We need a floor-mounted six-axis robot arm for our own field jobs, about 60 a year. It lifts machine parts weighing up to 180 kg, gripper included, next to our technicians and without a fence. The load's centre sits up to 250 mm ahead of the tool flange and 150 mm off its axis. We need the full load anywhere in front of the arm, with at least 2.4 m from the first axis to the wrist centre, and it must swing far enough to cover the whole circle. The three big joints should manage 100°/s, the wrist joints 150°/s, and it should repeat within 0.2 mm. Our grippers fit ISO 9409-1-125-6-M10 and need ten signal wires and 6 bar air brought up the arm.

People will bump into it. An area scanner, which is a separate job, slows it to 250 mm/s when someone is close. From there the arm itself has to feel a 10 N touch anywhere from shoulder to wrist and signal a stop within 20 ms, and one failed part must not disable that. A damaged bit of whatever does the sensing should come off by hand.

We move these between sites, so keep it under 1.3 t, liftable by fork truck, and no wider than 1 m with the arm straight ahead. It bolts to concrete with M20 anchors, indoors, in dust, at 5 to 40 °C. The drive cabinet (400 V three-phase) stands beside it and is also a separate job, so the cables end at the base. Our own people repair it on site, so they must be able to change any motor without unbolting a joint.

# The design

## What 180 kg does to each joint

I put the axes at 650 mm height and 325 mm out for the shoulder, with a 1,150 mm lower arm, a 300 mm elbow offset, 1,225 mm to the wrist centre and 225 mm to the flange. The shoulder leans to 76°. Reach is then 325 + 1,150 sin 76° + √(300² + 1,225²) = 2,702 mm.

The load alone puts 180 × 9.81 × 2.87 m = 5.1 kN m on the shoulder. The links add about 6.1 by my mass estimate, which makes 11.2 kN m.

| Axis | Static need, arm in front | Rated | Speed |
|---|---|---|---|
| 1 | none; it accelerates | 4.35 kN m, 11 peak | 125°/s |
| 2 | about 3.5 kN m, after balancing | 5.1 kN m | 115°/s |
| 3 | about 4.4 kN m | 4.85 kN m | 125°/s |
| 4, 5 | about 0.93 kN m | 1.0 kN m | 182, 175°/s |
| 6 | 180 × 9.81 × 0.15 = 265 N m | 618 N m | 265°/s |

Three 32 N m servos drive the main axes and three of 11.5 N m the wrist. All have brakes and absolute encoders. The elbow sets the gearing limit: 125/6 × 191 = 3,980 rpm from a 4,000 rpm motor. The cycloidal reducers carry each link on their own bearing pairs, so the castings meet them with pilots, dowels and bolt circles. The wrist fork has a further ball bearing in its other cheek.

## Balancing the shoulder

| Option | At full reach | Result |
|---|---|---|
| Larger drive only | 11.2 kN m held continuously | over twice the motor torque, and beyond the reducer's 7 kN m |
| Counterweight 0.5 m behind | 8,700 / (9.81 × 0.5) = 1,770 kg | breaks the 1.3 t limit |
| Gas strut | 35 kN × 0.249 m = 8.7 kN m | about 22 kg; chosen |

The strut runs from the turntable's nose to a pin 700 mm up the arm. Its lever is longest where the load's is. Leaning back, it passes dead centre at about −13° and from there pushes the arm forward. Its 45 mm pins see 35,000 × 20.5 / 8,950 = 80 MPa at the seat.

## Covering the whole circle

A fixed stop post with buffers, met by a 60 mm dog, would end the swing at about 163°. I let the dog drag the post 18° along an arc, so the stop comes at 181°. The cables lie in a loose loop in the base and rise through the hollow first axis, 1,150 mm from clamp to clamp. The first motor therefore stands 145 mm off centre and drives a gear round the cable tube.

## Wrist motors behind the elbow

Moving three 10.5 kg motors out to the wrist would add 31.5 × 9.81 × 1.34 = 414 N m at the elbow and use up nearly all its margin. They stay behind the elbow and drive three nested shafts.

The roll joint could sit at the elbow or at the forearm's front end. At the elbow, all the forearm's pads would roll and their leads would have to cross the joint. At the front, only the two wrist shells move with it, and one six-way slip ring serves them. The forearm is an aluminium tube with an 11 mm wall. Near its root it sees 2.8 kN m / 190 cm³ = 15 MPa, and under the elbow's whole 12 kN m peak 63 MPa. Its temper has to be fixed and its fatigue life calculated before iron is ruled out.

## Feeling a 10 N touch

Motor current can't do it. At 2.9 m, 10 N makes 29 N m, under 1% of the first axis's rated torque. I cover the arm with 71 airtight cushions instead. Each holds a slight air pressure, and a board compares it with the room's. Two separate channels on each board open two stop lines.

Stopping distance sets the thickness. With about 3,200 kg m² at full reach, peak torque gives 11,000 / 3,200 = 3.4 rad/s². From 250 mm/s the load travels 5 mm in 20 ms and another 3 mm while braking, if the motors brake at once. The cabinet's stop circuit cuts the amplifiers, so it must brake first, and each millisecond of delay adds 0.25 mm. Pads are 20 to 30 mm thick on most faces. The 12 mm ones sit on the strut, the lower arm and round the elbow, where speed is about half at full reach. Folded, the elbow can do the full 250 mm/s, and 8 mm is all the room a moulded 12 mm pad has; the controller must slow it there, or those pads must be thicker.

Magnets hold the pads and two pegs locate each one, so they lift off by hand. That makes the carriers steel. Seven cables feed the chains, with at most fifteen pads in each.

## Making sixty a year

| Pieces | Material | Process and what it asks |
|---|---|---|
| Base, turntable, lower arm, elbow housing, wrist neck and fork | ductile iron | sand casting, then milling; draft, machining stock, core openings |
| Forearm | aluminium A356 | sand casting round one core |
| Gears | 16MnCr5 | hobbed or milled, then hardened; spur gears ground, since the fastest run at about 20 m/s, too fast for lapping alone; mitre gears lapped in pairs; 0.12 mm backlash |
| Most shafts | 42CrMo4 | turned, with ground seats |
| Pad carriers and guards | steel S355, 2 and 3 mm | laser-cut, bent or rolled |
| Shroud | aluminium 5052 | laser-cut, rolled, welded |
| 42 repeated pads | TPU | injection moulded as hull and back, welded |
| 29 shaped pads | PA12 | laser-sintered in one piece, skin about 1 mm thick |

Eight moulded pad shapes cover 42 places. The other 29 would need 19 more moulds. Motors, reducers, strut, bearings, seals, slip ring, buffers and connectors are bought.

## Cables, assembly and service

Power, encoder and skin cables plug in behind the base. Above the turntable they branch to the motors and run in a conduit past the shoulder to the elbow. Twelve tool wires and a 6 mm air hose end at the elbow's rear flap.

Assembly goes from the base upward: first reducer, turntable with its cable tube, shoulder reducer, lower arm, strut (pinned empty, charged later), elbow, nested shafts, forearm and wrist. Most carriers, the harness, pads and the rest of the shroud follow; its fixed band goes on with the first reducer, and its partition before the lower arm.

The elbow motor ends 19 mm inside the saddle's wing and the middle wrist motor 12 mm inside its rear flap, so neither can be drawn out with the saddle closed. Each gets a hatch under its pads. For the two outer wrist motors the saddle comes off. The first two motors are reached by removing the shroud.

## Check against the brief

| Target | Verdict |
|---|---|
| 180 kg anywhere in front | not shown yet: axes 4 and 5 have the least margin, about 7%, on estimated masses; the wrist's parts must be weighed and the sums redone |
| Reach 2.4 m | met, 2.70 m |
| Whole circle | met, ±180° |
| 100 and 150°/s | met, 115 and 175°/s at the slowest |
| Repeat within 0.2 mm | to be tested |
| ISO flange, ten wires, air | flange met; twelve wires and air reach the elbow; whether the gripper's own leads may go on from there is still to be asked of the buyer |
| 10 N touch anywhere, 20 ms | missed in places: the lower arm's shoulder end and the gaps between carriers have no pads; the first needs pads of its own, under 18 mm high with their feet where the strut guard sweeps past the hub, and the gaps overlapping ones; clearance in every pose has to be worked out for both; force and time to be tested on both pad types |
| One fault leaves the stop working | open: two channels, but they share one cushion, pump and supply, whose faults have to be worked through, then tested |
| Pads off by hand | met: magnets, pegs and plugs, no screws |
| Under 1.3 t | met as drawn, about 1,115 kg estimated; the parts still to be added must stay under 185 kg |
| Fork truck | not met yet; four M20 threads in the foot take pocket brackets, which are still to be designed, with a folded pose that keeps the weight between the forks; then to be tested |
| Width 1 m | met, about 880 mm over the bare shroud |
| M20 anchors | eight 22 mm holes take them; their pull in the concrete at peak torque is still to be worked out |
| Dust, 5 to 40 °C | gear rooms sealed; dust in the pads' air inlets, and temperature, to be tested |
| Motors changed without unbolting a joint | not safely yet; every motor comes out with its joint bolted, but the arm must be secured both ways first, since the brake comes away with the motor and the strut can lift an unloaded arm. Shoulder and elbow each need a bolt-on lock for this, sized for the arm's weight and the strut's push; for a wrist motor the gripper comes off and the wrist hangs straight down |

Weak spots, all still open:

- **Stretched fully back with full load,** the shoulder needs about all of its 5.1 kN m. A load ahead of the flange goes over, so the controller must bar every pose that would need more than that.
- **Nylon pads** cushion a deep blow less than TPU. They should change to TPU powder before a safety rating is claimed. That is some twenty times softer, so their 1 mm skins then need ribs and firmer backs, as the moulded pads have; both have to be worked out.
- **The shroud has no pads,** though its hood's corner sweeps a radius of about 0.7 m. It needs them too, on steel strips for their magnets; the width limit leaves (1,000 − 880) / 2 = 60 mm a side. Leaning fully back, the lower arm passes only 10 mm over the lid, so with pads there its lean must end sooner.
- **The end stops** take peak drive torque, not a crash at full speed and load. They and the castings behind them must be resized for one, on the first axis ½ × 3,200 × 2.18² = 7.6 kJ plus the drive's push, with braking travel for stop and cables beyond its ±180°.
- **The turntable** is estimated at 140 MPa at peak torque; its iron's grade has to be named and fatigue checked against it, then tested.
- **The skin** limits wrist bend to 110°; the buyer has yet to say whether the jobs need more.

## Bare patches, weak stops and loose joints

The model below still lacks the added pads, stronger stops, joint locks and fork brackets. All four hold up release, because people work beside this arm, repair it and move it. Its sintered pads are also still nylon, which holds up a safety rating.

design.py (build123d, millimetres) builds the pieces and their assembly, and ends with product, the parts list, where each made piece names the folder of its shop programs. Its other words: bodies: what moves as one, the first standing still; joins: how the copies of a body hold; joints: a tree, each at 0 in the pose drawn; flexible: thin and springy; stops: copies that meet at the end of a range; loops: pins that close a linkage; couples: gears, screws, belts and cables; followers: pushed along until they touch; order: each copy with the way it comes from, and how far; show: about six seconds of the product at work; stands: false if it is held, hung or bolted down; mounted: what a wall, door or bench holds; pushed: stays until it is moved on; yearly: how many are made in a year; spec: the ratings, loads, sizes and flows of such a product; drives: what moves each axis; tools: tool points with their payload; harnesses: wires and cables with their ends, holds and runs, cut to length; tolerances: datums, sizes and fits that matter, by piece. Part 1 of 6:

FILE: design.py
"""Six-axis industrial arm for 180 kg, clad in pressure-sensing safety pads."""
import math
from bisect import bisect
from collections import namedtuple
from functools import cache
from itertools import accumulate

from build123d import *


# ---------------------------------------------------------------- planes and patterns


def up(z, x=0, y=0):
    return Plane((x, y, z), (1, 0, 0), (0, 0, 1))


def down(z, x=0, y=0):
    return Plane((x, y, z), (1, 0, 0), (0, 0, -1))


def near(y, x=0, z=0):
    return Plane((x, y, z), (1, 0, 0), (0, -1, 0))


def far(y, x=0, z=0):
    return Plane((x, y, z), (1, 0, 0), (0, 1, 0))


def fore(x, y=0, z=0):
    return Plane((x, y, z), (0, 1, 0), (1, 0, 0))


def aft(x, y=0, z=0):
    return Plane((x, y, z), (0, -1, 0), (-1, 0, 0))


def sin(degrees):
    return math.sin(math.radians(degrees))


def cos(degrees):
    return math.cos(math.radians(degrees))


def tan(degrees):
    return math.tan(math.radians(degrees))


def polar(radius, *angles):
    return [(radius * cos(a), radius * sin(a)) for a in angles]


def ring(count, radius, first=0):
    return polar(radius, *(first + 360 * k / count for k in range(count)))


def grid(xs, ys):
    return [(x, y) for x in xs for y in ys]


def oblong(x0, x1, y0, y1, r=0):
    return [(x0, y0, r), (x1, y0, r), (x1, y1, r), (x0, y1, r)]


def centred(length, width, r=0):
    return oblong(-length / 2, length / 2, -width / 2, width / 2, r)


def flipped(corners):
    return [(c[0], -c[1], *c[2:]) for c in corners]


# Machined features. Each lies on a plane that looks out of the metal.
Holes = namedtuple("Holes", "face points d depth kind sink through", defaults=("drill", None, False))
Seat = namedtuple("Seat", "face d height cored fit spigot sealed", defaults=(0, False, 0, False))
Flat = namedtuple("Flat", "face length width height")
Keyseat = namedtuple("Keyseat", "z d width")
Gear = namedtuple("Gear", "module teeth width bore hub length key press", defaults=(0,))
Spline = namedtuple("Spline", "module teeth start end inside", defaults=(False,))
Relief = namedtuple("Relief", "d start end inside", defaults=(False,))
Motor = namedtuple("Motor", "square flange pilot bolts screw shaft reach key stator brake length")
Reducer = namedtuple("Reducer", "length output body flange_d flange bore o_ring")
Pad = namedtuple("Pad", "seat feet places")

PITCH = {4: 0.7, 5: 0.8, 6: 1, 8: 1.25, 10: 1.5, 12: 1.75, 16: 2, 20: 2.5}
CLEAR = {4: 4.5, 5: 5.5, 6: 6.6, 8: 9, 10: 11, 12: 13.5, 16: 17.5}
CAP_HEAD = {4: (7, 3), 5: (8.5, 4), 6: (10, 5), 8: (13, 6), 10: (16, 8), 12: (18, 10), 16: (24, 14)}  # ISO 4762: head, key
BUTTON_HEAD = {4: (7.6, 2.2, 2.5), 4.2: (8, 3.5, 2.5), 5: (9.5, 2.75, 3), 6: (10.5, 3.3, 4), 8: (14, 4.4, 5)}  # ISO 7380, and a pan head: head, height, key
KEY_DEPTH = {5: (3, 2.3), 6: (3.5, 2.8), 8: (4, 3.3), 10: (5, 3.3)}  # DIN 6885: in the shaft, in the hub
KEY_SIZE = {5: (5, 16), 6: (6, 14), 8: (7, 18)}  # height, length
SNAP_RING = {15: (14.3, 1), 17: (16.2, 1), 35: (33.5, 1.5), 55: (53.5, 1.5)}  # for a shaft: groove, thickness
SHIM = 0.5  # DIN 988; one of 0.3 to 0.7 is picked for each mitre gear by its tooth contact
MIDDLE = [(0, 0)]
ON = (Align.CENTER, Align.CENTER, Align.MIN)
DRAFT, STOCK, CAST_R = 1.25, 4, 3  # sand castings
LEAD_IN, EDGE_BREAK = 0.5, 0.4
RAMP, RAMP_ANGLE = 2.5, 20  # ISO 3601-2: the lead-in of a bore that an O-ring enters
SHEET, THIN_SHEET, BEND_R = 3, 2, 3  # pad carriers
BEND = SHEET + BEND_R
SHROUD_R, SHROUD_T, LID_T = 435, 2, 3
POST, LONG_SPACER, SHORT_SPACER, SPACER_D = 271, 120, 45, 18

# ---------------------------------------------------------------- axes

SHOULDER_X, SHOULDER_Z = 325, 650
LOWER_ARM, ELBOW_OFFSET, FOREARM, WRIST = 1150, 300, 1225, 225
LEAN, DROOP, BEND_DOWN = 19, 26, 30  # axes 2, 3 and 5 as drawn

WORLD = Location()
LOWER = Pos(SHOULDER_X, 0, SHOULDER_Z) * Rot(0, LEAN, 0)
UPPER = LOWER * Pos(0, 0, LOWER_ARM) * Rot(0, DROOP, 0)
ROLL = UPPER * Pos(0, 0, ELBOW_OFFSET)
NECK = ROLL * Pos(FOREARM, 0, 0)
FORK = NECK * Rot(0, BEND_DOWN, 0)

# Gas strut between the turntable's nose and the lower arm
STRUT_X, STRUT_Y, STRUT_Z, STRUT_UP = 387, -180, 390, 700
STRUT_EYE, STRUT_PIN, STRUT_FACE = 40, 45, -159.5
STRUT_STROKE, STRUT_OUT = 270, 45  # whole, and what is left outward as drawn: it outlasts the shoulder buffer at both ends
STRUT_WAY = (LOWER * Pos(0, 0, STRUT_UP)).position - Vector(STRUT_X, 0, STRUT_Z)
STRUT = Pos(STRUT_X, 0, STRUT_Z) * Rot(0, math.degrees(math.atan2(STRUT_WAY.X, STRUT_WAY.Z)), 0)

# ---------------------------------------------------------------- motors, reducers and gears

MAIN_MOTOR = Motor(180, 18, 114.3, ring(4, 100, 45), 12, 35, 42, 10, 175, 215, 255)
WRIST_MOTOR = Motor(130, 12, 110, ring(4, 72.5, 45), 8, 22, 58, 6, 140, 178, 215)

# Reducers lie along z from their output face
S_REDUCER = Reducer(110, 390, 420, 470, (65, 100), 120, 105)
L_REDUCER = Reducer(140, 336, 360, 410, (72, 100), 56, 108)
U_REDUCER = Reducer(120, 272, 290, 330, (50, 78), 56, 86)
R_REDUCER = Reducer(64, 134, 160, 200, (7, 30), 45, 36)
B_REDUCER = Reducer(64, 134, 160, 200, (30, 50), 30, 26)
T_REDUCER = Reducer(64, 124, 140, 176, (9, 27), 15, 33)
S_RATIO, L_RATIO, U_RATIO, R_RATIO, B_RATIO, T_RATIO = 53, 201, 191, 75, 75, 81
MOTOR_BEHIND = 30  # from a main reducer's back to its motor's face

S_CASE_BOLTS, S_OUT_BOLTS = ring(16, 222, 11.25), polar(160, 60, 90, 120, 150, -150, -120, -90, -60, -20, 0, 20)
L_CASE_BOLTS = ring(16, 193, 11.25)
L_OUT_BOLTS = polar(155, *(group + step for group in range(53, 360, 60) for step in (-11.25, 0, 11.25)))
U_CASE_BOLTS, U_OUT_BOLTS = ring(16, 155, 11.25), ring(12, 120, 15)
WRIST_CASE_BOLTS, B_OUT_BOLTS = ring(12, 90, 15), ring(8, 51, 22.5)
R_OUT_BOLTS = polar(58, *(group + step for group in range(0, 360, 90) for step in (-15, 0, 15)))  # in line with the four flats of the neck's head
T_CASE_BOLTS, T_OUT_BOLTS = ring(8, 79, 22.5), ring(6, 50, 15)

TIGHT, SLIP, BONDED = 0.012, 0.05, 0.04  # on journals, keyed gear seats and bearing seats; off pilots; under retaining compound
CENTRE_GEAR = Gear(2.5, 89, 20, 120, 140, 22, 10, 0.02)
# The first axis's pinion slides onto its motor's keyed shaft; a screw in the shaft's centre thread draws its web against the shaft's end
TURN_PINION, PINION_WEB = Gear(2.5, 27, 22, 35, 52, 46, 10), 10
SHAFT_THREAD = Holes(up(MAIN_MOTOR.reach), MIDDLE, 8, 20)
PINION_HOLE = Holes(down(0), MIDDLE, CLEAR[SHAFT_THREAD.d], PINION_WEB, sink=(15, 5))
# The wrist motors' gears and coupling and the side gears slide onto their keys in retaining compound, so that no press bears on a bearing or an encoder
MOTOR_GEAR = Gear(2.5, 41, 18, 22, 40, 40, 6, -BONDED)  # passes through its motor's pilot bore
ROLL_GEAR = Gear(2.5, 67, 16, 55, 66, 24.5, 6)
BEND_GEAR = Gear(2.5, 67, 18, 35, 54, 20.5, 5)
SIDE_GEAR = Gear(2, 53, 16, 15, 28, 18.5, 5, -BONDED)
SMALL_BEVEL = Gear(2.5, 17, 8.5, 15, 28, 35, 5)  # mitre gears: length is from the apex to the back
LARGE_BEVEL = Gear(3, 23, 12, 30, 46, 58, 8)
QUILL_BEVEL = LARGE_BEVEL._replace(length=72)
ROLL_TEETH, BEND_TEETH, TURN_TEETH = (1, 50), (0.8, 35), (0.7, 19)  # involute splines: module, teeth
BACKLASH = 0.06
SPLINE_PLAY, RUN_OUT = 0.07, 10
CORD, GROOVE = 3, (3.8, 2.4)  # O-rings; width and depth of their grooves
TUBE_SEAL, ROLL_SEAL = (85, 100, 9), (58, 80, 8)  # DIN 3760: shaft, bore, width
BEVEL_TIP, BEVEL_ROOT = 0.8, 1  # stub teeth, in modules


def spline_d(size, modules):
    """The diameter that lies so many modules over a spline's pitch circle."""
    return size[0] * (size[1] + 2 * modules)


def centres(a, b):
    return a.module * (a.teeth + b.teeth) / 2


# ---------------------------------------------------------------- base

DECK, FOOT, BASE_PARTING = 200, 38, 12
FOOT_OUTLINE = oblong(-335, 285, -270, 270, 24)
BASE_R, BOX_BACK, BOX_TOP, BOX_HALF, BASE_FRONT = 250, -466, 230, 222, 262
BASE_BLENDS = (80, 12)  # of the drum into the neck behind it and into the block ahead
PLATE, BOX_PLATE = 3, 4
BOX_FACE, FRONT_FACE = aft(BOX_BACK, z=118), fore(BASE_FRONT, z=128)
BOX_SCREWS, FRONT_SCREWS = grid((-200, 200), (-90, -30, 30, 90)), grid((-122, 122), (-42, 42))
SOCKETS = [(-120, 0), (-30, 0), (60, 0)]
SOCKET_FLANGE, SOCKET_CUTOUT, SOCKET_SCREWS = (43, 140), (35, 112), grid((-16, 16), (-65, 65))  # EN 175301-801 housings of size 24B
BATTERY, BATTERY_CUTOUT, BATTERY_SCREWS = (145, 0), (44, 44), [(0, -32), (0, 32)]  # changed from outside
USER_PORTS, USER_THREAD, USER_HOLE = [(-165, 35), (-165, -35)], 16, 16.5  # the tool's signals and its air
# The earth bar lies on a bare land inside the connector plate
EARTH_BAR, EARTH_BAR_X, EARTH_WAYS = (12, 112, 14), -75, grid((0,), range(-35, 36, 10))
EARTH_BAR_AT, EARTH_BAR_THREADS = BOX_FACE.location * down(0, EARTH_BAR_X).location, Holes(down(0), grid((0,), (-48, 48)), 5, 11)
ANCHORS = grid((-255, -195, 185, 245), (-238, 238))
BASE_CLAMP, BASE_EARTH = aft(-215, z=85), aft(-400, -152, 75)  # both are reached through the box's opening
TRUNK_D, CLAMP_THREADS = 38, Holes(BASE_CLAMP, grid((-45, 45), (0,)), 8, 17, "tap")
# The stops of axes 1 to 3 have polyurethane buffers, which are met about a degree past each end of the range. They bear the drive's peak torque
L_RANGE, U_RANGE, OVERRUN = (-60, 76), (-86, 90), 1
# The first axis's stop is dragged along an arc, so that the turntable passes 180 degrees each way
STOP_R, STOP_SWING, STOP_BOLT, DOG_D, DOG_DEPTH, DOG_OUT = 272, 18, 20, 60, 60, 50
STOP_BAR, STOP_POST = (102, 58, 29.5), (56, 36, 90)  # degrees, width, thickness; the post's three sides
STOP_FACE, STOP_BOLTS = up(DECK - 3), (153, 207)
STOP_PAD, STOP_FOOT, STOP_PAD_SCREWS = (56, 42, 30), (16, 4), grid((-16, 16), (-29,))  # the buffer; its foot's lip and thickness
STOP_PAD_THREADS = [Holes(Plane((-STOP_R, side * STOP_POST[1] / 2, STOP_POST[2] - STOP_PAD[1] / 2), (-side, 0, 0), (0, side, 0)), STOP_PAD_SCREWS, 6, 11, "tap") for side in (-1, 1)]
# Each reducer is clocked by a dowel in its case and one in its output. With axis 1, 2 or 3 at zero, a 10 mm gauge pin goes through the
# link's zero hole into the case's dowel hole; axes 4 to 6 are levelled on the neck's flats, the flange's face and its dowel hole
S_ZERO, L_ZERO, U_ZERO = polar(222, -112.5), polar(193, 180), polar(155, 90)
DOWEL_DEPTH, DOWEL_LENGTH = 12, 20
# A dowel beside a pilot or a round dowel is a diamond pin: it bears on two lands across the line between the two, and leaves their distance free
DIAMOND_LAND, DIAMOND_PLAY = {6: 1, 10: 2.5}, 0.03
# A cast floor closes the first reducer's grease room; its lip seal runs on the cable tube, and its sump drains to the far side
PILOT_FLOOR, SUMP, SUMP_R, BASE_CEILING = DECK - 11, 178, (66, 150), 166
DRAIN = far(BASE_R - 7, z=SUMP + 2)
DRAIN_CUTS = {"drain face": Holes(DRAIN.offset(4), MIDDLE, 19, 4, "spot"), "drain": Holes(DRAIN, MIDDLE, 10.25, 102), "drain thread": Holes(DRAIN, MIDDLE, 12, 16, "tap")}
# Four M20 in the foot take two fork-pocket brackets for the whole robot, or eyebolts for the casting; the other heavy castings have M12 for DIN 580 eyebolts
LIFT_POINTS, EYEBOLT = grid((-262, 210), (-195, 195)), (12, 22, "tap")
BASE_CUTS = {
    "soles": Flat(down(0, -25), 660, 600, STOCK),
    "anchor holes": Holes(down(0), ANCHORS, 22, FOOT),  # for M20
    "anchor spot faces": Holes(up(FOOT), ANCHORS, 38, 2, "spot"),
    "locating holes": Holes(down(0), grid((245,), (-190, 190)), 16, FOOT + 1, "ream"),
    "deck": Seat(up(DECK), 500, STOCK, 290),
    "reducer pilot": Seat(up(PILOT_FLOOR), S_REDUCER.body, DECK - PILOT_FLOOR, 290, True, sealed=True),
    "seal boss": Seat(up(PILOT_FLOOR - 1), 2 * SUMP_R[0] + 8, STOCK, 80),
    "seal seat": Seat(up(PILOT_FLOOR - 1 - TUBE_SEAL[2]), *TUBE_SEAL[1:], 80, True),
    "lifting spot faces": Holes(up(FOOT), LIFT_POINTS, 42, 2, "spot"),
    "reducer threads": Holes(up(DECK), S_CASE_BOLTS, 12, 24, "tap"),
    "box face": Flat(BOX_FACE, 480, 270, 8),
    "box threads": Holes(BOX_FACE, BOX_SCREWS, 6, 12, "tap"),
    "front face": Flat(fore(BASE_FRONT, z=142), 330, 140, 8),
    "front threads": Holes(FRONT_FACE, FRONT_SCREWS, 6, 12, "tap"),
    "case dowel": Holes(up(DECK), S_ZERO, 10, DOWEL_DEPTH, "ream"),
    **{f"stop face {k}": Flat(Plane(STOP_FACE.location * Rot(0, 0, a) * Pos(0, STOP_R)), 100, 66, 3) for k, a in enumerate(range(27, 154, 18), 1)},
    "stop threads": Holes(STOP_FACE, polar(STOP_R, *STOP_BOLTS), 16, 31, "tap", through=True),
    "earth face": Holes(BASE_EARTH.offset(3), MIDDLE, 38, 3, "spot"),  # left bare
    "earth thread": Holes(BASE_EARTH, MIDDLE, 8, 14, "tap"),
    **DRAIN_CUTS,
}
BASE_LIFT = Holes(up(FOOT - 2), LIFT_POINTS, 20, FOOT - 2, "tap", through=True)

# ---------------------------------------------------------------- turntable

TABLE = DECK + S_REDUCER.flange[1]
TABLE_UNDER, TABLE_RIM, TABLE_HUB, NOSE_TOP = TABLE - 5, 320, 344, 412
TABLE_PARTING = TABLE_UNDER - STOCK
CHEEK_R, CHEEK_FACE, CHEEK_BACK = 208, L_REDUCER.flange[1], L_REDUCER.length + MOTOR_BEHIND
S_MOTOR_X, S_MOTOR_Z, S_MOTOR_PAD = -centres(CENTRE_GEAR, TURN_PINION), 354, 184
S_MOTOR_FACE, L_MOTOR_FACE = up(S_MOTOR_Z, S_MOTOR_X), far(CHEEK_BACK, SHOULDER_X, SHOULDER_Z)
CHEEK = near(CHEEK_FACE, SHOULDER_X, SHOULDER_Z)
NOSE_PIN = near(STRUT_FACE, STRUT_X, STRUT_Z)
PIN_DEPTH, PIN_LUG = 52, 42  # the pressed length of a strut pin, and half the width of the metal round it
NOSE_BACK, NOSE_FRONT, NOSE_BLEND = 192, 440, 45
CHEEK_EYE = up(SHOULDER_Z + CHEEK_R + 4, SHOULDER_X, 134)
TURNTABLE_LIFT = [Holes(CHEEK_EYE, MIDDLE, *EYEBOLT), Holes(up(TABLE_HUB), polar(140, -105, 105), *EYEBOLT)]
BRACKET_R = 222
DRUM_BRACKETS, BAND_BRACKETS = (-128, -100, -72, 100, 128, 156), (-135, -90, -45, 45, 90, 135)
STAY_FACE, STAY_SCREWS = up(TABLE_RIM - 1), [(140, -165), (170, -135)]
TABLE_POST = up(TABLE_HUB - 1, 30, -128)
BUFFER_FACE, BUFFER_SCREWS, BUFFER_FOOT, BUFFER_SIZE = up(NOSE_TOP - 1, SHOULDER_X, -61), grid((-50, 14), (-6,)), 12, (62, 54)
TUBE_D, TUBE_RIM = 96, (103, 4)
GREASE_R = 115
SHROUD_POSTS, POST_FOOT = [(SHOULDER_X + x, SHOULDER_Z + z) for x, z in polar(150, 0, 90)], SHROUD_R - SHROUD_T - POST
TURNTABLE_CUTS = {
    "underside": Flat(down(TABLE_UNDER, 105), 720, 490, STOCK + 0.5),
    "reducer pilot": Seat(down(TABLE), S_REDUCER.output, 5, 220, True),
    "gear room": Seat(down(TABLE + 27), 240, 27, 80),
    "bracket threads": Holes(down(TABLE_UNDER), flipped(polar(BRACKET_R, *DRUM_BRACKETS)), 8, 15, "tap"),
    "output dowel": Holes(down(TABLE), polar(160, 40), 10, DOWEL_DEPTH, "ream"),
    "zero hole": Holes(down(TABLE_UNDER), flipped(S_ZERO), 10, 27, "ream"),
    "dog seat": Seat(down(TABLE_UNDER + DOG_DEPTH, STOP_R), DOG_D, DOG_DEPTH, DOG_D - 2 * STOCK, True),
    "first motor face": Flat(S_MOTOR_FACE, 200, 200, STOCK),
    "first motor pilot": Seat(S_MOTOR_FACE.offset(-5), MAIN_MOTOR.pilot, 5, 70, True),
    "pinion room": Seat(up(TABLE - 1, S_MOTOR_X), 84, 50, 70),
    "tube recess": Seat(up(TABLE_HUB - TUBE_RIM[1]), TUBE_RIM[0] + 1, 8, 80),
    "tube seat": Seat(up(TABLE + 26), TUBE_D, 14, 80, True),
    "reducer bolt holes": Holes(up(S_MOTOR_Z), S_OUT_BOLTS, CLEAR[16], S_MOTOR_Z - TABLE, sink=(26, 26)),
    "post face": Seat(TABLE_POST, 24, 2),
    "post thread": Holes(TABLE_POST, MIDDLE, 8, 20, "tap"),
    "stay face": Flat(up(TABLE_RIM - 1, 170, -180), 100, 120, 26),
    "stay threads": Holes(STAY_FACE, STAY_SCREWS, 8, 15, "tap"),
    "buffer face": Flat(Plane(BUFFER_FACE.location * Pos(-15, 0)), 190, 68, STOCK),
    "buffer threads": Holes(BUFFER_FACE, BUFFER_SCREWS, 16, 23, "tap", through=True),
    "cheek face": Seat(CHEEK, 2 * (CHEEK_R + STOCK), 18, 340),  # runs out over the cheek's cast rim
    "shoulder floor": Seat(CHEEK.offset(-42), 340, STOCK, 100),
    "shoulder pilot": Seat(CHEEK.offset(-42), L_REDUCER.body, 42, 340, True, sealed=True),
    "shoulder threads": Holes(CHEEK, L_CASE_BOLTS, 12, 26, "tap"),
    "case dowel": Holes(CHEEK, L_ZERO, 10, DOWEL_DEPTH, "ream"),
    "pin face": Flat(near(STRUT_FACE, STRUT_X, 360), 110, 170, 8),
    "pin seat": Seat(NOSE_PIN.offset(-PIN_DEPTH), STRUT_PIN, PIN_DEPTH, 0, True),
    "second motor face": Seat(L_MOTOR_FACE, 260, 14, 100),
    **{f"shroud post seat {k}": Seat(far(POST_FOOT, *p), 24, 16) for k, p in enumerate(SHROUD_POSTS, 1)},
    "shroud post threads": Holes(far(POST_FOOT), flipped(SHROUD_POSTS), 8, 12, "tap"),
    "second motor pilot": Seat(L_MOTOR_FACE.offset(-29), MAIN_MOTOR.pilot, 29, 100, True),
    "second motor threads": Holes(L_MOTOR_FACE, MAIN_MOTOR.bolts, 12, 20, "tap"),
    "first motor threads": Holes(S_MOTOR_FACE, MAIN_MOTOR.bolts, 12, 20, "tap"),
    "first grease ports": Holes(up(TABLE_HUB), grid((60,), (-70, 70)), 10, 17, "tap", through=True),
    "second grease ports": Holes(L_MOTOR_FACE, polar(GREASE_R, 90, 270), 10, 28, "tap", through=True),
}

# ---------------------------------------------------------------- lower arm

ARM_PARTING, ARM_WALL = -95, 14
HUB_R, HUB_OUT, TOP_HUB_R, TOP_HUB_OUT, ELBOW_FACE = 180, -112, 160, -185, -90
ALONG_ARM = Plane((0, 0, 0), (0, 0, 1), (0, 1, 0))
# Along the arm; back and front; near and far side; fullness
ARM_ROWS = [(40, -170, 170, -108, -8, 5), (180, -161, 148, -116, -6, 5), (330, -150, 126, -123, 6, 4.5), (600, -142, 118, -124, 8, 4), (760, -148, 118, -146, 4, 4),
            (880, -157, 122, -164, -18, 4), (970, -158, 128, -175, -46, 4.5), (1040, -157, 138, -180, -72, 5), (1120, -153, 153, -181, -87, 5)]
ARM_ROOM = [(130, -146, 138, -97, -22, 4), (330, -136, 112, -108, -8, 4), (600, -128, 104, -109, -6, 3.5), (760, -133, 103, -131, -11, 3.5),
            (880, -143, 108, -150, -34, 3.5), (970, -144, 114, -161, -66, 4), (1030, -142, 120, -165, -100, 4)]
ARM_LUGS = (183, 5)  # stop lugs, degrees round the hub
MARK_LAND = (203, 156, centred(24, 56, 11.5))  # a raised land for the zero mark: degrees, radius, outline
ELBOW_LUG = (29, 203)  # the third axis's two: thickness and reach
EYE_ANGLES, EYE_LAND = (60, 120), TOP_HUB_R + 3  # lands for eyebolts on the elbow hub
ARM_LIFT = [Holes(Plane(near(ARM_PARTING, 0, LOWER_ARM).location * Rot(0, 0, a) * Pos(EYE_LAND, 0) * Rot(0, 90 - DRAFT, 0)), [(-35, 0)], *EYEBOLT) for a in EYE_ANGLES]
ELBOW_RELIEF = 330  # the arm is cut back to this circle, round the third reducer
ARM_PORTS, PORT_D, PORT_FACE = (410, 690), 80, 11  # core holes on the far side
PORT_SCREWS = ring(4, 52, 45)
ARM_MID, ARM_FAR, PANEL_SEAT = -12, 13.5, -172
ARM_STUDS, PANEL_STUDS = grid((-80, 56), (320, 780)), grid((-92, 68), (690, 880))
ARM_PIN, PIN_BOSS = near(STRUT_FACE, 0, STRUT_UP), -88
LOWER_ARM_CUTS = {
    "shoulder face": Seat(far(5), 366, 16, 250),
    "shoulder pilot": Seat(far(0), L_REDUCER.output, 5, 250, True),
    "elbow face": Seat(far(ELBOW_FACE + 5, 0, LOWER_ARM), ELBOW_RELIEF, 36, 190),
    "elbow pilot": Seat(far(ELBOW_FACE, 0, LOWER_ARM), U_REDUCER.output, 5, 190, True),
    "shoulder dowel": Holes(far(0), polar(155, 37), 10, DOWEL_DEPTH, "ream"),
    "elbow dowel": Holes(far(ELBOW_FACE, 0, LOWER_ARM), polar(120, 0), 10, DOWEL_DEPTH, "ream"),
    "shoulder zero hole": Holes(near(ARM_PARTING - 8), L_ZERO, 10, 74, "ream"),
    "elbow zero hole": Holes(near(TOP_HUB_OUT - 1, 0, LOWER_ARM), U_ZERO, 10, 102, "ream"),
    **{f"port face {k}": Seat(far(PORT_FACE, ARM_MID, z), 136, STOCK, 70) for k, z in enumerate(ARM_PORTS, 1)},
    **{f"port threads {k}": Holes(far(PORT_FACE, ARM_MID, z), PORT_SCREWS, 5, 10, "tap") for k, z in enumerate(ARM_PORTS, 1)},
    **{f"carrier boss {k}": Seat(far(ARM_FAR, *p), 36, STOCK) for k, p in enumerate(ARM_STUDS, 1)},
    "carrier threads": Holes(far(ARM_FAR), flipped(ARM_STUDS), 6, 13, "tap"),
    "shoulder bolt holes": Holes(near(HUB_OUT - 4), L_OUT_BOLTS, CLEAR[16], 116, sink=(26, 21)),
    "elbow bolt holes": Holes(near(TOP_HUB_OUT, 0, LOWER_ARM), U_OUT_BOLTS, CLEAR[16], 95, sink=(26, 20)),
    **{f"panel boss {k}": Seat(near(PANEL_SEAT, *p), 36, STOCK) for k, p in enumerate(PANEL_STUDS, 1)},
    "panel threads": Holes(near(PANEL_SEAT), PANEL_STUDS, 8, 21, "tap"),
    "pin face": Seat(ARM_PIN, 2 * PIN_LUG + 4, STOCK),
    "pin seat": Seat(ARM_PIN.offset(-PIN_DEPTH), STRUT_PIN, PIN_DEPTH, 0, True),
}

# ---------------------------------------------------------------- elbow housing and forearm

BOSS_R, BOSS_FACE, BOSS_BACK = 178, ELBOW_FACE + U_REDUCER.flange[1], ELBOW_FACE + U_REDUCER.length + MOTOR_BEHIND
BARREL_R, LOBE_R, MOTOR_Y = 96, 91, centres(MOTOR_GEAR, ROLL_GEAR)
GEARBOX_BACK, MOTOR_PLATE, LANTERN, BULKHEAD, BARREL_FRONT = -24, 16, 65, 28, 330
MOTOR_X = GEARBOX_BACK - MOTOR_PLATE
GEARBOX, BARREL = aft(GEARBOX_BACK, z=ELBOW_OFFSET), fore(BARREL_FRONT, z=ELBOW_OFFSET)
GEARBOX_SCREWS = grid((-MOTOR_Y, -52, 52, MOTOR_Y), (-83, 83)) + grid((-MOTOR_Y - 83, MOTOR_Y + 83), (0,))
GEARBOX_DOWELS = [(-92, -83), (92, 83)]
RETAINER_SCREWS, FOREARM_SPIGOT, FOREARM_DOWEL = ring(3, 54, 90), 144, [(0, 84)]
FOREARM_BOLTS = grid((-66, 66), (-84, 84)) + grid((-84, 84), (-66, 66))  # in the corners of a square flange, where a driver passes the forearm
WASHER = (24, 13, 2.5)  # ISO 7089, 300 HV
HORN_X, HORN_T, HORN_OUT = 18, 28, 181  # a rib under the gearbox, with a buffer on each side for the lower arm's lugs
HORN = oblong(HORN_X - HORN_T / 2, HORN_X + HORN_T / 2, 169, 236, 6.5)
HORN_PAD, HORN_FOOT, HORN_SCREWS = (32, 90, 20), 2, grid((0,), (-32, 18))
HORN_THREADS = [Holes(Plane(Pos(HORN_X + side * HORN_T / 2, 0, 189) * Rot(0, 0, -side * DRAFT) * Plane((0, -134, 0), (0, 0, 1), (side, 0, 0)).location), HORN_SCREWS, 6, 12, "tap") for side in (-1, 1)]
# The web between boss and barrel runs out in a gusset to the forearm's flange
GUSSET = [(192, 175, 60), (310, 210)]
GEARBOX_PORT_X = 10  # ahead of the motor plate's threads
ROOF_SEAT, ROOF_STUDS = 396.5, [(10, -MOTOR_Y), (10, MOTOR_Y), (230, 0)]
GUARD_PLATE_SCREWS = ring(4, 162, 0)
ELBOW_EYE = up(ROOF_SEAT - 4.5, BULKHEAD + 10, 40)
LOBE_END, WING = MOTOR_Y + LOBE_R + 3, 337
WING_SEAT = near(LONG_SPACER + SHEET - WING, 34, 312)
ELBOW_CUTS = {
    "boss face": Seat(near(BOSS_FACE), U_REDUCER.flange_d + 4, STOCK, 270),
    "reducer floor": Seat(near(BOSS_FACE + 44), 270, STOCK, 100),
    "reducer pilot": Seat(near(BOSS_FACE + 44), U_REDUCER.body, 44, 270, True, sealed=True),
    "reducer threads": Holes(near(BOSS_FACE), U_CASE_BOLTS, 12, 26, "tap"),
    "case dowel": Holes(near(BOSS_FACE), U_ZERO, 10, DOWEL_DEPTH, "ream"),
    "motor face": Seat(far(BOSS_BACK), 366, STOCK, 100),
    "motor pilot": Seat(far(BOSS_BACK - 29), MAIN_MOTOR.pilot, 29, 100, True),
    "motor threads": Holes(far(BOSS_BACK), MAIN_MOTOR.bolts, 12, 20, "tap"),
    "grease ports": Holes(far(BOSS_BACK), polar(GREASE_R, 0, 180), 10, 28, "tap", through=True),
    "near gearbox port": Holes(near(-LOBE_END, GEARBOX_PORT_X, ELBOW_OFFSET), MIDDLE, 10, 21, "tap", through=True),
    "far gearbox port": Holes(far(LOBE_END, GEARBOX_PORT_X, ELBOW_OFFSET), MIDDLE, 10, 21, "tap", through=True),
    "wing seat": Holes(WING_SEAT.offset(15), MIDDLE, SPACER_D + 1, 15, "spot"),
    "wing thread": Holes(WING_SEAT, MIDDLE, 8, 19, "tap"),
    "guard threads": Holes(far(BOSS_BACK), GUARD_PLATE_SCREWS, 6, 13, "tap"),
    "gearbox face": Flat(GEARBOX, 480, 204, 12),
    "gearbox threads": Holes(GEARBOX, GEARBOX_SCREWS, 8, 17, "tap"),
    "dowel holes": Holes(GEARBOX, GEARBOX_DOWELS, 6, DOWEL_DEPTH, "ream"),
    "wheel room": Seat(aft(BULKHEAD - STOCK, z=ELBOW_OFFSET), 177, BULKHEAD - STOCK - GEARBOX_BACK, 140),
    "bulkhead face": Seat(aft(BULKHEAD, z=ELBOW_OFFSET), 132, STOCK, 66),
    "bearing seat": Seat(aft(BULKHEAD + 18, z=ELBOW_OFFSET), 90 - TIGHT, 18, 66, True),
    "retainer threads": Holes(aft(BULKHEAD, z=ELBOW_OFFSET), RETAINER_SCREWS, 6, 12, "tap"),
    "barrel face": Seat(BARREL, 260, 8, 126),
    "forearm pilot": Seat(BARREL.offset(-7), FOREARM_SPIGOT, 7, 126, True),
    "forearm threads": Holes(BARREL, FOREARM_BOLTS, 12, 32, "tap", through=True),
    "forearm dowel": Holes(BARREL, FOREARM_DOWEL, 10, DOWEL_DEPTH, "ream"),
    **{f"roof boss {k}": Flat(up(ROOF_SEAT, *p), 44, 70, 8) for k, p in enumerate(ROOF_STUDS, 1)},
    "roof threads": Holes(up(ROOF_SEAT), ROOF_STUDS, 8, 14, "tap"),
    "lifting spot face": Holes(ELBOW_EYE.offset(12), MIDDLE, 32, 12, "spot"),
    "lifting thread": Holes(ELBOW_EYE, MIDDLE, *EYEBOLT),
}

ROLL_FACE = 985
FOREARM_FRONT = ROLL_FACE - R_REDUCER.flange[1]
FOREARM_FLANGE, SLEEVE_HALF = 25, 95
FOREARM_STUDS = [(450, 0), (800, 0)]
FOREARM_OUTSIDE = [(93, BARREL_FRONT - 11.5), (93, BARREL_FRONT + FOREARM_FLANGE + 4), (87, BARREL_FRONT + FOREARM_FLANGE + 16, 30), (82, 470, 200), (74, 840, 100),
                   (91, 895, 30), (91, 931, 3), (100, 932, 3), (100, FOREARM_FRONT + 5.5)]
SEAL_WALL, ROLL_PORT = (892, 904), [(911.5, 0)]  # this wall keeps the roll reducer's grease out of the forearm
FOREARM_INSIDE = [(60, BARREL_FRONT - 80), (60, 350, 30), (73, 395, 60), (71, 470, 200), (63, 840, 100), (75, SEAL_WALL[0], 6), (35, SEAL_WALL[0]), (35, SEAL_WALL[1]), (76, SEAL_WALL[1], 3),
                  (76, FOREARM_FRONT + 80)]
HEAD_RELIEF = (94, 8)  # radius and width of the cut under the washers
FOREARM_CUTS = {
    "rear face": Seat(aft(BARREL_FRONT - 6), 260, 8, 110),
    "spigot": Seat(aft(BARREL_FRONT), 260, 6, spigot=FOREARM_SPIGOT - 0.04),
    "flange holes": Holes(aft(BARREL_FRONT), FOREARM_BOLTS, CLEAR[12], FOREARM_FLANGE + 5),
    "dowel hole": Holes(aft(BARREL_FRONT), FOREARM_DOWEL, 10.02, DOWEL_DEPTH, "ream"),
    "front face": Seat(fore(FOREARM_FRONT), 208, 8, 144),
    "reducer pilot": Seat(fore(FOREARM_FRONT - 36), R_REDUCER.body, 36, 144, True, sealed=True),
    "seal seat": Seat(fore(SEAL_WALL[1] - ROLL_SEAL[2]), *ROLL_SEAL[1:], 66, True),
    "case dowel": Holes(fore(FOREARM_FRONT), polar(90, 30), 6, DOWEL_DEPTH, "ream"),
    "upper port": Holes(up(91), ROLL_PORT, 10, 16, "tap", through=True),
    "lower port": Holes(down(-91), ROLL_PORT, 10, 16, "tap", through=True),
    "reducer threads": Holes(fore(FOREARM_FRONT), WRIST_CASE_BOLTS, 8, 19, "tap"),
    **{f"upper boss {k}": Seat(up(SLEEVE_HALF - THIN_SHEET, *p), 36, STOCK) for k, p in enumerate(FOREARM_STUDS, 1)},
    **{f"lower boss {k}": Seat(down(THIN_SHEET - SLEEVE_HALF, *p), 36, STOCK) for k, p in enumerate(FOREARM_STUDS, 1)},
    "upper threads": Holes(up(SLEEVE_HALF - THIN_SHEET), FOREARM_STUDS, 6, 13, "tap"),
    "lower threads": Holes(down(THIN_SHEET - SLEEVE_HALF), FOREARM_STUDS, 6, 13, "tap"),
}

# ---------------------------------------------------------------- wrist

NECK_R, NECK_BACK, NECK_FLANGE, NECK_FLANGE_R = 47, ROLL_FACE - FOREARM, 14, 67
HEAD_R, HEAD_NEAR, HEAD_FAR, HEAD_BORE = 62, -50, 48, 78
QUILL_BORE, CARTRIDGE_D, CROWN = 55, 48, 51
HEAD_CAP, FLANGE_CAP = (47, 7), (40, 7)  # sealing caps: bore, width
CARTRIDGE_SCREWS = ring(4, 30, 45)
NECK_CUTS = {
    "far face": Seat(far(HEAD_FAR), 140, 6, 66),
    "reducer pilot": Seat(far(HEAD_FAR - 30), HEAD_BORE, 30, 66, True),
    "reducer threads": Holes(far(HEAD_FAR), B_OUT_BOLTS, 10, 19, "tap"),
    "near face": Seat(near(HEAD_NEAR), 140, 6, 36),
    "trunnion seat": Seat(near(HEAD_NEAR + 22), CARTRIDGE_D, 22, 36, True),
    "trunnion threads": Holes(near(HEAD_NEAR), CARTRIDGE_SCREWS, 6, 13, "tap"),
    "flange holes": Holes(aft(NECK_BACK), R_OUT_BOLTS, CLEAR[8], NECK_FLANGE),
    "roll dowel": Holes(aft(NECK_BACK), polar(58, 45), 6, NECK_FLANGE + 1, "ream"),
    "bend dowel": Holes(far(HEAD_FAR), polar(51, 90), 6, DOWEL_DEPTH, "ream"),
    "spindle way": Seat(fore(26), HEAD_CAP[0], HEAD_R - 26, 36, True),
    "upper flat": Flat(up(CROWN), 100, 42, HEAD_R - CROWN + 1),
    "lower flat": Flat(down(-CROWN), 100, 42, HEAD_R - CROWN + 1),
    "upper port": Holes(up(CROWN), MIDDLE, 10, 14, "tap", through=True),
    "lower port": Holes(down(-CROWN), MIDDLE, 10, 14, "tap", through=True),
}

LAY_X = centres(SIDE_GEAR, SIDE_GEAR)
FORK_FAR, FORK_NEAR, GEAR_FLOOR, GEAR_ROOM_R, SIDE_R = HEAD_FAR + B_REDUCER.flange[0], -100, -76, 58, 69
FLANGE_D, FLANGE_T, TURN_FACE = 160, 21, 209
FORK_FRONT = TURN_FACE - T_REDUCER.flange[1]
SIDE_SCREWS = polar(63.5, 90, 180, 270) + [(LAY_X + x, z) for x, z in polar(63.5, -90, 0, 90)]
FORK_LAND = 90
FORK_PORTS = {"side gear": (LAY_X / 2, -88, SIDE_R, 48), "bevel": (132, 0, 75, 50)}  # grease goes in at one side and out at the other: x, y, height, depth
BEND_COVER = Holes(up(B_REDUCER.length + 4), ring(6, 74), 5, 10)
FORK_CUTS = {
    "far face": Seat(far(FORK_FAR), 206, 14, 144),
    "bend reducer pilot": Seat(far(50), B_REDUCER.body, FORK_FAR - 50, 130, True, sealed=True),
    "bend dowel": Holes(far(FORK_FAR), polar(90, 0), 6, DOWEL_DEPTH, "ream"),
    "bend reducer threads": Holes(far(FORK_FAR), WRIST_CASE_BOLTS, 8, 17, "tap"),
    "cover face": Flat(near(FORK_NEAR, LAY_X / 2), 270, 160, 7),
    "first gear room": Seat(near(GEAR_FLOOR), 2 * GEAR_ROOM_R, 24, 80),
    "second gear room": Seat(near(GEAR_FLOOR, LAY_X), 2 * GEAR_ROOM_R, 24, 36),
    "bearing seat": Seat(near(GEAR_FLOOR + 18), 105 - TIGHT, 18, 80, True),
    "cartridge recess": Seat(near(GEAR_FLOOR + 8, LAY_X), 74, 8, 36),
    "cartridge seat": Seat(near(-12, LAY_X), CARTRIDGE_D, 56, 36, True),
    "cartridge threads": Holes(near(GEAR_FLOOR + 8, LAY_X), CARTRIDGE_SCREWS, 6, 10, "tap"),
    "cover threads": Holes(near(FORK_NEAR), SIDE_SCREWS, 5, 10, "tap"),
    "front face": Seat(fore(FORK_FRONT), 190, 7, 124),
    "turn reducer pilot": Seat(fore(FORK_FRONT - 38), T_REDUCER.body, 38, 44, True, sealed=True),
    "bevel room": Seat(fore(LAY_X + 12), 54, FORK_FRONT - 38 - LAY_X - 12, 44),
    "turn dowel": Holes(fore(FORK_FRONT), polar(79, 90), 6, DOWEL_DEPTH, "ream"),
    **{f"{title} plug face": Holes(side(sign * (FORK_PORTS["bevel"][2] + 14)), [FORK_PORTS["bevel"][:2]], 16, 14, "spot") for title, side, sign in (("upper", up, 1), ("lower", down, -1))},
    **{f"{title} {room} {kind}": Holes(side(sign * high), [(x, sign * y)], *sizes)
       for title, side, sign in (("upper", up, 1), ("lower", down, -1)) for room, (x, y, high, deep) in FORK_PORTS.items() for kind, sizes in (("passage", (8.5, deep)), ("port", (10, 15, "tap")))},
    "turn reducer threads": Holes(fore(FORK_FRONT), T_CASE_BOLTS, 8, 18, "tap"),
}


def rod(*steps, edge=LEAD_IN):
    """The outside of a turned piece from steps (diameter, from z, to z), both ends chamfered."""
    line = [(d / 2, z) for d, *ends in steps for z in ends]
    (r0, z0), (r1, z1) = line[0], line[-1]
    return [(r0 - edge, z0), (r0, z0 + abs(edge)), *line[1:-1], (r1, z1 - abs(edge)), (r1 - edge, z1)]


def bored(*steps, edge=LEAD_IN):
    return rod(*steps, edge=-edge)


# Turned pieces: outside, inside. The nested shafts are measured along the forearm from the elbow
NEEDLE, THRUST = (15, 21, 12), (15, 28, 4)  # the spindle's bearings: bore, outside, width
QUILL_BACK, QUILL_FRONT, SPINDLE_BACK = 869, FOREARM - SMALL_BEVEL.length - SHIM - THRUST[2], 829
# The quill's outer rings slide into the neck; a shim of 0.6 to 1.4 is picked by depth gauge to leave them their end float
QUILL_SHIM, END_FLOAT = (45, 55, 1), 0.05
QUILL_BEARINGS = (ROLL_FACE + 4 + QUILL_SHIM[2] + END_FLOAT, FOREARM - QUILL_BEVEL.length - SHIM - 13)
ROLL_END, BEND_END, TURN_BACK, TURN_END = 919, 889, -45, SPINDLE_BACK - 2
ROLL_GEAR_AT, BEND_GEAR_AT, SIDE_GEAR_AT = BULKHEAD - ROLL_GEAR.length, -22, SIDE_GEAR.length + SHIM - GEAR_FLOOR
# The turn shaft's rear bearing locates it, between shoulders and snap rings; the front one's outer ring floats. It whirls at 4600 rpm, and runs at 3600 at most
STEADY, STEADIES, BORE_RING = (17, 26, 5), (15, 778), (27.2, 1.2)  # bore, outside, width; places; the bore's snap ring: groove, thickness
TURN_BAR, BEND_BORE, STEADY_FRONT = 22, 24, STEADIES[0] + STEADY[2]
ROLL_SHAFT = (rod((55 + TIGHT, 0, BULKHEAD + 18), (60, BULKHEAD + 18, 885), (ROLL_SEAL[0] + TIGHT, 885, ROLL_END), edge=1),
              bored((47 + BONDED, 0, 7), (44, 7, BEND_END - 8), (47 + BONDED, BEND_END - 8, 894), (spline_d(ROLL_TEETH, -1), 894, ROLL_END), edge=1))
BEND_SHAFT = (rod((35 + TIGHT, -26, 7), (40, 7, BEND_END - 7), (35 + TIGHT, BEND_END - 7, BEND_END)),
              bored((STEADY[1] + 0.2, -26, STEADIES[0] - 1), (STEADY[1] + TIGHT, STEADIES[0] - 0.5, STEADY_FRONT), (BEND_BORE, STEADY_FRONT, STEADIES[1] - 1),
                    (STEADY[1] + TIGHT, STEADIES[1] - 1, STEADIES[1] + 7), (spline_d(BEND_TEETH, -1), STEADIES[1] + 8, BEND_END), edge=1))
TURN_SHAFT = rod((spline_d(TURN_TEETH, 1), TURN_BACK, -23), (16.5, -21, STEADIES[0] - 5), (STEADY[0] + TIGHT, STEADIES[0] - 4, STEADY_FRONT), (19.5, STEADY_FRONT, STEADY_FRONT + 3),
                 (TURN_BAR, STEADY_FRONT + 5, STEADIES[1] - 5), (19.5, STEADIES[1] - 3, STEADIES[1]), (STEADY[0] + TIGHT, STEADIES[1], STEADIES[1] + 6), (16.5, STEADIES[1] + 7, 804),
                 (spline_d(TURN_TEETH, 1), 806, TURN_END), edge=1), None
QUILL = (rod((spline_d(BEND_TEETH, 1), QUILL_BACK, 893), (30 + TIGHT, 895, QUILL_BEARINGS[0] + 13), (36, QUILL_BEARINGS[0] + 13, QUILL_BEARINGS[1]), (30 + TIGHT, QUILL_BEARINGS[1], QUILL_FRONT), edge=1),
         bored((NEEDLE[1] - TIGHT, QUILL_BACK, QUILL_BACK + NEEDLE[2]), (17, QUILL_BACK + NEEDLE[2], QUILL_FRONT - NEEDLE[2]), (NEEDLE[1] - TIGHT, QUILL_FRONT - NEEDLE[2], QUILL_FRONT)))
SPINDLE = rod((spline_d(TURN_TEETH, 1), SPINDLE_BACK, 852), (15 + TIGHT, 852, FOREARM - 14.2), edge=1), None  # ends flush with its mitre gear
CROSS_SHAFT = rod((15 + TIGHT, 16, 44.5), (18, 44.5, 67), (15 + TIGHT, 67, 98)), None
COUPLING = rod((38, -76, -28)), bored((WRIST_MOTOR.shaft - MOTOR_GEAR.press, -76, -44), (spline_d(TURN_TEETH, -1), -44, -28), edge=1)
PINION_BORE = bored((PINION_HOLE.sink[0], 0, PINION_HOLE.sink[1]), (PINION_HOLE.d, PINION_HOLE.sink[1], PINION_WEB), (TURN_PINION.bore, PINION_WEB, TURN_PINION.length))
SPLINE_SLEEVE = rod((22, 802, 856)), bored((spline_d(TURN_TEETH, -1), 802, 856), edge=1)
KEYSEATS = {
    "Roll shaft": [Keyseat(16, 55, 6)],
    "Bend shaft": [Keyseat(-12, 35, BEND_GEAR.key)],
    "Quill": [Keyseat(FOREARM - QUILL_BEVEL.length + 10, 30, 8)],
    "Spindle": [Keyseat(FOREARM - 26, 15, 5)],
    "Cross shaft": [Keyseat(26, 15, 5), Keyseat(85.5, 15, 5)],
}
SPLINES = {
    "Roll shaft": [Spline(*ROLL_TEETH, 898, ROLL_END, True)],
    "Bend shaft": [Spline(*BEND_TEETH, 871, BEND_END, True)],
    "Turn shaft": [Spline(*TURN_TEETH, TURN_BACK, -27), Spline(*TURN_TEETH, 810, TURN_END)],
    "Quill": [Spline(*BEND_TEETH, QUILL_BACK, BEND_END)],
    "Spindle": [Spline(*TURN_TEETH, SPINDLE_BACK, 847)],
    "Coupling": [Spline(*TURN_TEETH, -44, -28, True)],
    "Spline sleeve": [Spline(*TURN_TEETH, 802, 856, True)],
}

SNAP_RINGS = {"Roll shaft": (55, [ROLL_GEAR_AT - 1.5]), "Bend shaft": (35, [BEND_GEAR_AT + BEND_GEAR.length, BEND_GEAR_AT - 1.5]),
              "Spindle": (15, [QUILL_BACK - SHIM - 1.1]), "Cross shaft": (15, [SIDE_GEAR_AT]), "Turn shaft": (17, [STEADIES[0] - 1])}
# The hob runs out into a neck, and the slotting tool into an undercut
RELIEFS = {
    "Roll shaft": [Relief(53, 892, 898, True)],
    "Bend shaft": [Relief(31, 865, 871, True), Relief(BORE_RING[0], STEADIES[0] - BORE_RING[1] - 0.05, STEADIES[0] + 0.05, True)],
    "Turn shaft": [Relief(11.4, -27, -27 + RUN_OUT), Relief(11.4, 810 - RUN_OUT, 810)],
    "Quill": [Relief(25.8, BEND_END, BEND_END + RUN_OUT)],
    "Spindle": [Relief(11.4, 847, 847 + RUN_OUT)],
    "Cross shaft": [],
    "Coupling": [Relief(29, -50, -45, True)],
    "Turn pinion": [Relief(44, PINION_WEB, PINION_WEB + 5, True)],
}
for shaft_name, (seat_d, seats) in SNAP_RINGS.items():
    RELIEFS[shaft_name] += [Relief(SNAP_RING[seat_d][0], z - 0.05, z + SNAP_RING[seat_d][1] + 0.05) for z in seats]
CARTRIDGE_BORE = bored((32 + TIGHT, 35.5, 44.5), (28, 44.5, 67), (32 + TIGHT, 67, 76))
TRUNNION = rod((CARTRIDGE_D - 0.03, 35.5, 50), (75 + TIGHT, 50, 74), (80, 74, 76)), CARTRIDGE_BORE
CARTRIDGE = rod((CARTRIDGE_D - 0.03, 35.5, 68), (73, 68, 76)), CARTRIDGE_BORE
TRUNNION_CUTS = {"screw holes": Holes(up(76), CARTRIDGE_SCREWS, CLEAR[6], 26, sink=(10.5, 7))}
CARTRIDGE_CUTS = {"screw holes": Holes(up(76), CARTRIDGE_SCREWS, CLEAR[6], 8, sink=(11, 4))}
# The strut's pins are hardened, ground and pressed into the castings; a cap keeps each eye on
PIN_END, PIN_CAP = STRUT_EYE + 1, (60, 5)
PIN = rod((STRUT_PIN + 0.04, -PIN_DEPTH, -1), (STRUT_PIN - 0.04, 0, PIN_END), edge=1), None
PIN_CUTS = {"cap thread": Holes(up(PIN_END), MIDDLE, 12, 24, "tap")}
# Two lip seals run on this tube, one in the first reducer's hollow input and one in the base's floor; its track is hardened, as is the roll shaft's
TUBE_END, TUBE_SHOULDER = 174, 327
CABLE_TUBE = (rod((TUBE_SEAL[0] - 1, TUBE_END, TUBE_END + 1), (TUBE_SEAL[0] + TIGHT, TUBE_END + 3, TUBE_SHOULDER), (TUBE_D + 0.05, TUBE_SHOULDER, TABLE_HUB - TUBE_RIM[1]),
                  (TUBE_RIM[0], TABLE_HUB - TUBE_RIM[1], TABLE_HUB)), bored((75, TUBE_END, TABLE_HUB), edge=2.5))
STOP_DOG = rod((DOG_D + 0.05, 0, DOG_DEPTH + DOG_OUT), edge=1), None
POST_CUTS = {"head": Holes(up(POST), MIDDLE, 8, 17, "tap"), "foot": Holes(down(0), MIDDLE, 8, 17, "tap"), "tommy hole": Holes(fore(SPACER_D / 2, z=POST / 2), MIDDLE, 5, SPACER_D)}

# ISO 9409-1-125-6-M10
TOOL_FLANGE = rod((FLANGE_D, -FLANGE_T, 0), edge=1), bored((T_REDUCER.output, -FLANGE_T, TURN_FACE - WRIST), (FLANGE_CAP[0], TURN_FACE - WRIST, -8), (80, -8, 0))
FLANGE_CUTS = {
    "tool threads": Holes(up(0), ring(6, 62.5, 30), 10, 11, "tap"),
    "dowel hole": Holes(up(0), polar(62.5, 0), 10, 10, "ream"),
    "output dowel": Holes(up(0), polar(50, 45), 6, WRIST - TURN_FACE + 1, "ream"),
    "bolt holes": Holes(up(0), T_OUT_BOLTS, CLEAR[10], WRIST - TURN_FACE, sink=(17, 10.5)),
}

MOTOR_PLATE_OUTLINE = centred(2 * (MOTOR_Y + LOBE_R), 2 * LOBE_R + 8, 80)
MOTOR_PLATE_CUTS = {
    "screw holes": Holes(up(MOTOR_PLATE), GEARBOX_SCREWS, CLEAR[8], MOTOR_PLATE),
    "dowel holes": Holes(up(MOTOR_PLATE), GEARBOX_DOWELS, 6.02, MOTOR_PLATE, "ream"),
    **{f"motor pilot {k + 2}": Seat(up(0, k * MOTOR_Y), WRIST_MOTOR.pilot, MOTOR_PLATE, 0, True) for k in (-1, 0, 1)},
    "motor threads": Holes(up(MOTOR_PLATE), [(k * MOTOR_Y + x, y) for k in (-1, 0, 1) for x, y in WRIST_MOTOR.bolts], 8, MOTOR_PLATE, "tap", through=True),
}
LANTERN_CUTS = {
    "bore": Seat(up(-4), 90, LANTERN + 4),
    "motor pilot": Seat(up(LANTERN - 5), WRIST_MOTOR.pilot, 5, 90, True),
    "screw holes": Holes(up(LANTERN), WRIST_MOTOR.bolts, CLEAR[8], LANTERN),
    "spigot": Seat(down(0), 190, 4, spigot=WRIST_MOTOR.pilot - 0.04),
}

# ---------------------------------------------------------------- shroud

BAND_Z, BAND_END, DRUM_Z, DRUM_END = (190, 266), 148.5, 272, -39.5
PARTITION_Y, LID_EDGE, LID_SLOT = 25, -280, -170
ROOF_BACK, ROOF_SLOPE, LID_RISE, LID_SLOPE = (-440, 606), 19.5, 21.5, 30


def roof(x, slope=ROOF_SLOPE):
    return ROOF_BACK[1] + (x - ROOF_BACK[0]) * tan(slope)


LID_RIDGE = -153
LID_TOP = roof(LID_RIDGE, LID_RISE)
LID_LINE = [ROOF_BACK, (LID_RIDGE, LID_TOP, 220), (LID_RIDGE + 520, LID_TOP - 520 * tan(LID_SLOPE))]
HOOD_LINE = [ROOF_BACK, (556, roof(556), 210), (528, 380, 100), (455, DRUM_Z)]
LID = Plane((LID_RIDGE, 0, LID_TOP), (cos(LID_SLOPE), 0, -sin(LID_SLOPE)), (sin(LID_SLOPE), 0, cos(LID_SLOPE)))
BLOCK_AT, BLOCK_SIZE, BLOCK_SCREWS = (234, -375), (92, 60, 52), grid((-28, 28), (0,))
CONDUIT_D, CONDUIT_AT = 48, (428, -305)
CLAMP_HIGH, CLAMP_SCREWS = 26, grid((0,), (-29, 29))
STAY_CLAMP = LID.location * Pos(CONDUIT_AT[0], CONDUIT_AT[1] - CLAMP_HIGH, -45) * Location(Plane((0, 0, 0), (0, 0, 1), (0, 1, 0)))
PARTITION_STUDS = polar(193, 45, 135, 247.5)
PARTITION_HOLES, RIM_HOLES, BAND_HOLE_Z = [(-2, 657), (127, 544), (148, 556), (155, 532)], [(-162, 595), (-98, 651)], 206
BRACKET_T, BRACKET_BEND, BRACKET_W, BRACKET_TIP, BRACKET_HOLE = 5, 12.5, 56, 20, 22

# ---------------------------------------------------------------- skin

MODULE, SEAM, CORNER_R, EDGE_R = 200, 8, 18, 13
HULL, CURVED_HULL, BACK, GAP = 1, 1.2, 2, 12  # sintered walls, moulded wall, room for the leads under a pad
RIB_PITCH = 40
FOOT_R, MAGNET = (8, 11), (12, 6)
PEG_D, PEG_HOLE, PEG_OUT, PEG_BESIDE = 6, 6.6, 2.5, 10.5  # two pegs locate each pad in holes of its carrier
BOARD, WINDOW, INLET = (46, 28, 1.6), (50, 32), 1.5
CHAIN_NETS = {f"J{k}": ["+24V", "GND", f"A{k}", f"B{k}", "A_BACK", "B_BACK"] for k in (1, 2)}  # the board's two sockets
LEAD_HOLE, GROMMET = 20, (24, 21.2, 15, 2)  # where a lead passes a carrier; its grommet's flange, barb, bore and their height
SIDE_T, ELBOW_T, FOREARM_T, THIN_T = 20, 30, 20, 12
SQUARE = MODULE - SEAM

PANEL_Y, PANEL_Z, SIDE_W = PANEL_SEAT - LONG_SPACER - SHEET, 550, 153
CAP_OUTLINE = [(-157, 0, 14), (157, 0, 14), (157, 45, 60), (115, 93, 30), (-115, 93, 30), (-157, 45, 60)]
PANEL_CLAMPS = (400, 800)
DOME_SECTION = [(0, 0), (168, 0), (168, 22, 18), (90, 43, 250), (0, 43)]

ARM_BACK, ARM_FRONT, EDGE_W = -167, 136, 140
BACK_KNEE, BACK_SPLAY, FRONT_KNEE, FRONT_SPLAY = 214, 7.5, 935, 7
EDGE_L, SHORT_L, LONG_L, WIDE_W, GUARD_W = 196, 136, 332, 300, 104
EDGE_LOW, EDGE_HIGH = -52, -90  # the middle of the edge pads across the arm

GUARD_Y, GUARD_HALF, GUARD_TOP = -238, 94, 580
GUARD_SCREWS = grid((-22, 22), (420, 560))
GUARD_HOLES = grid((-80, 80), (241, 443))
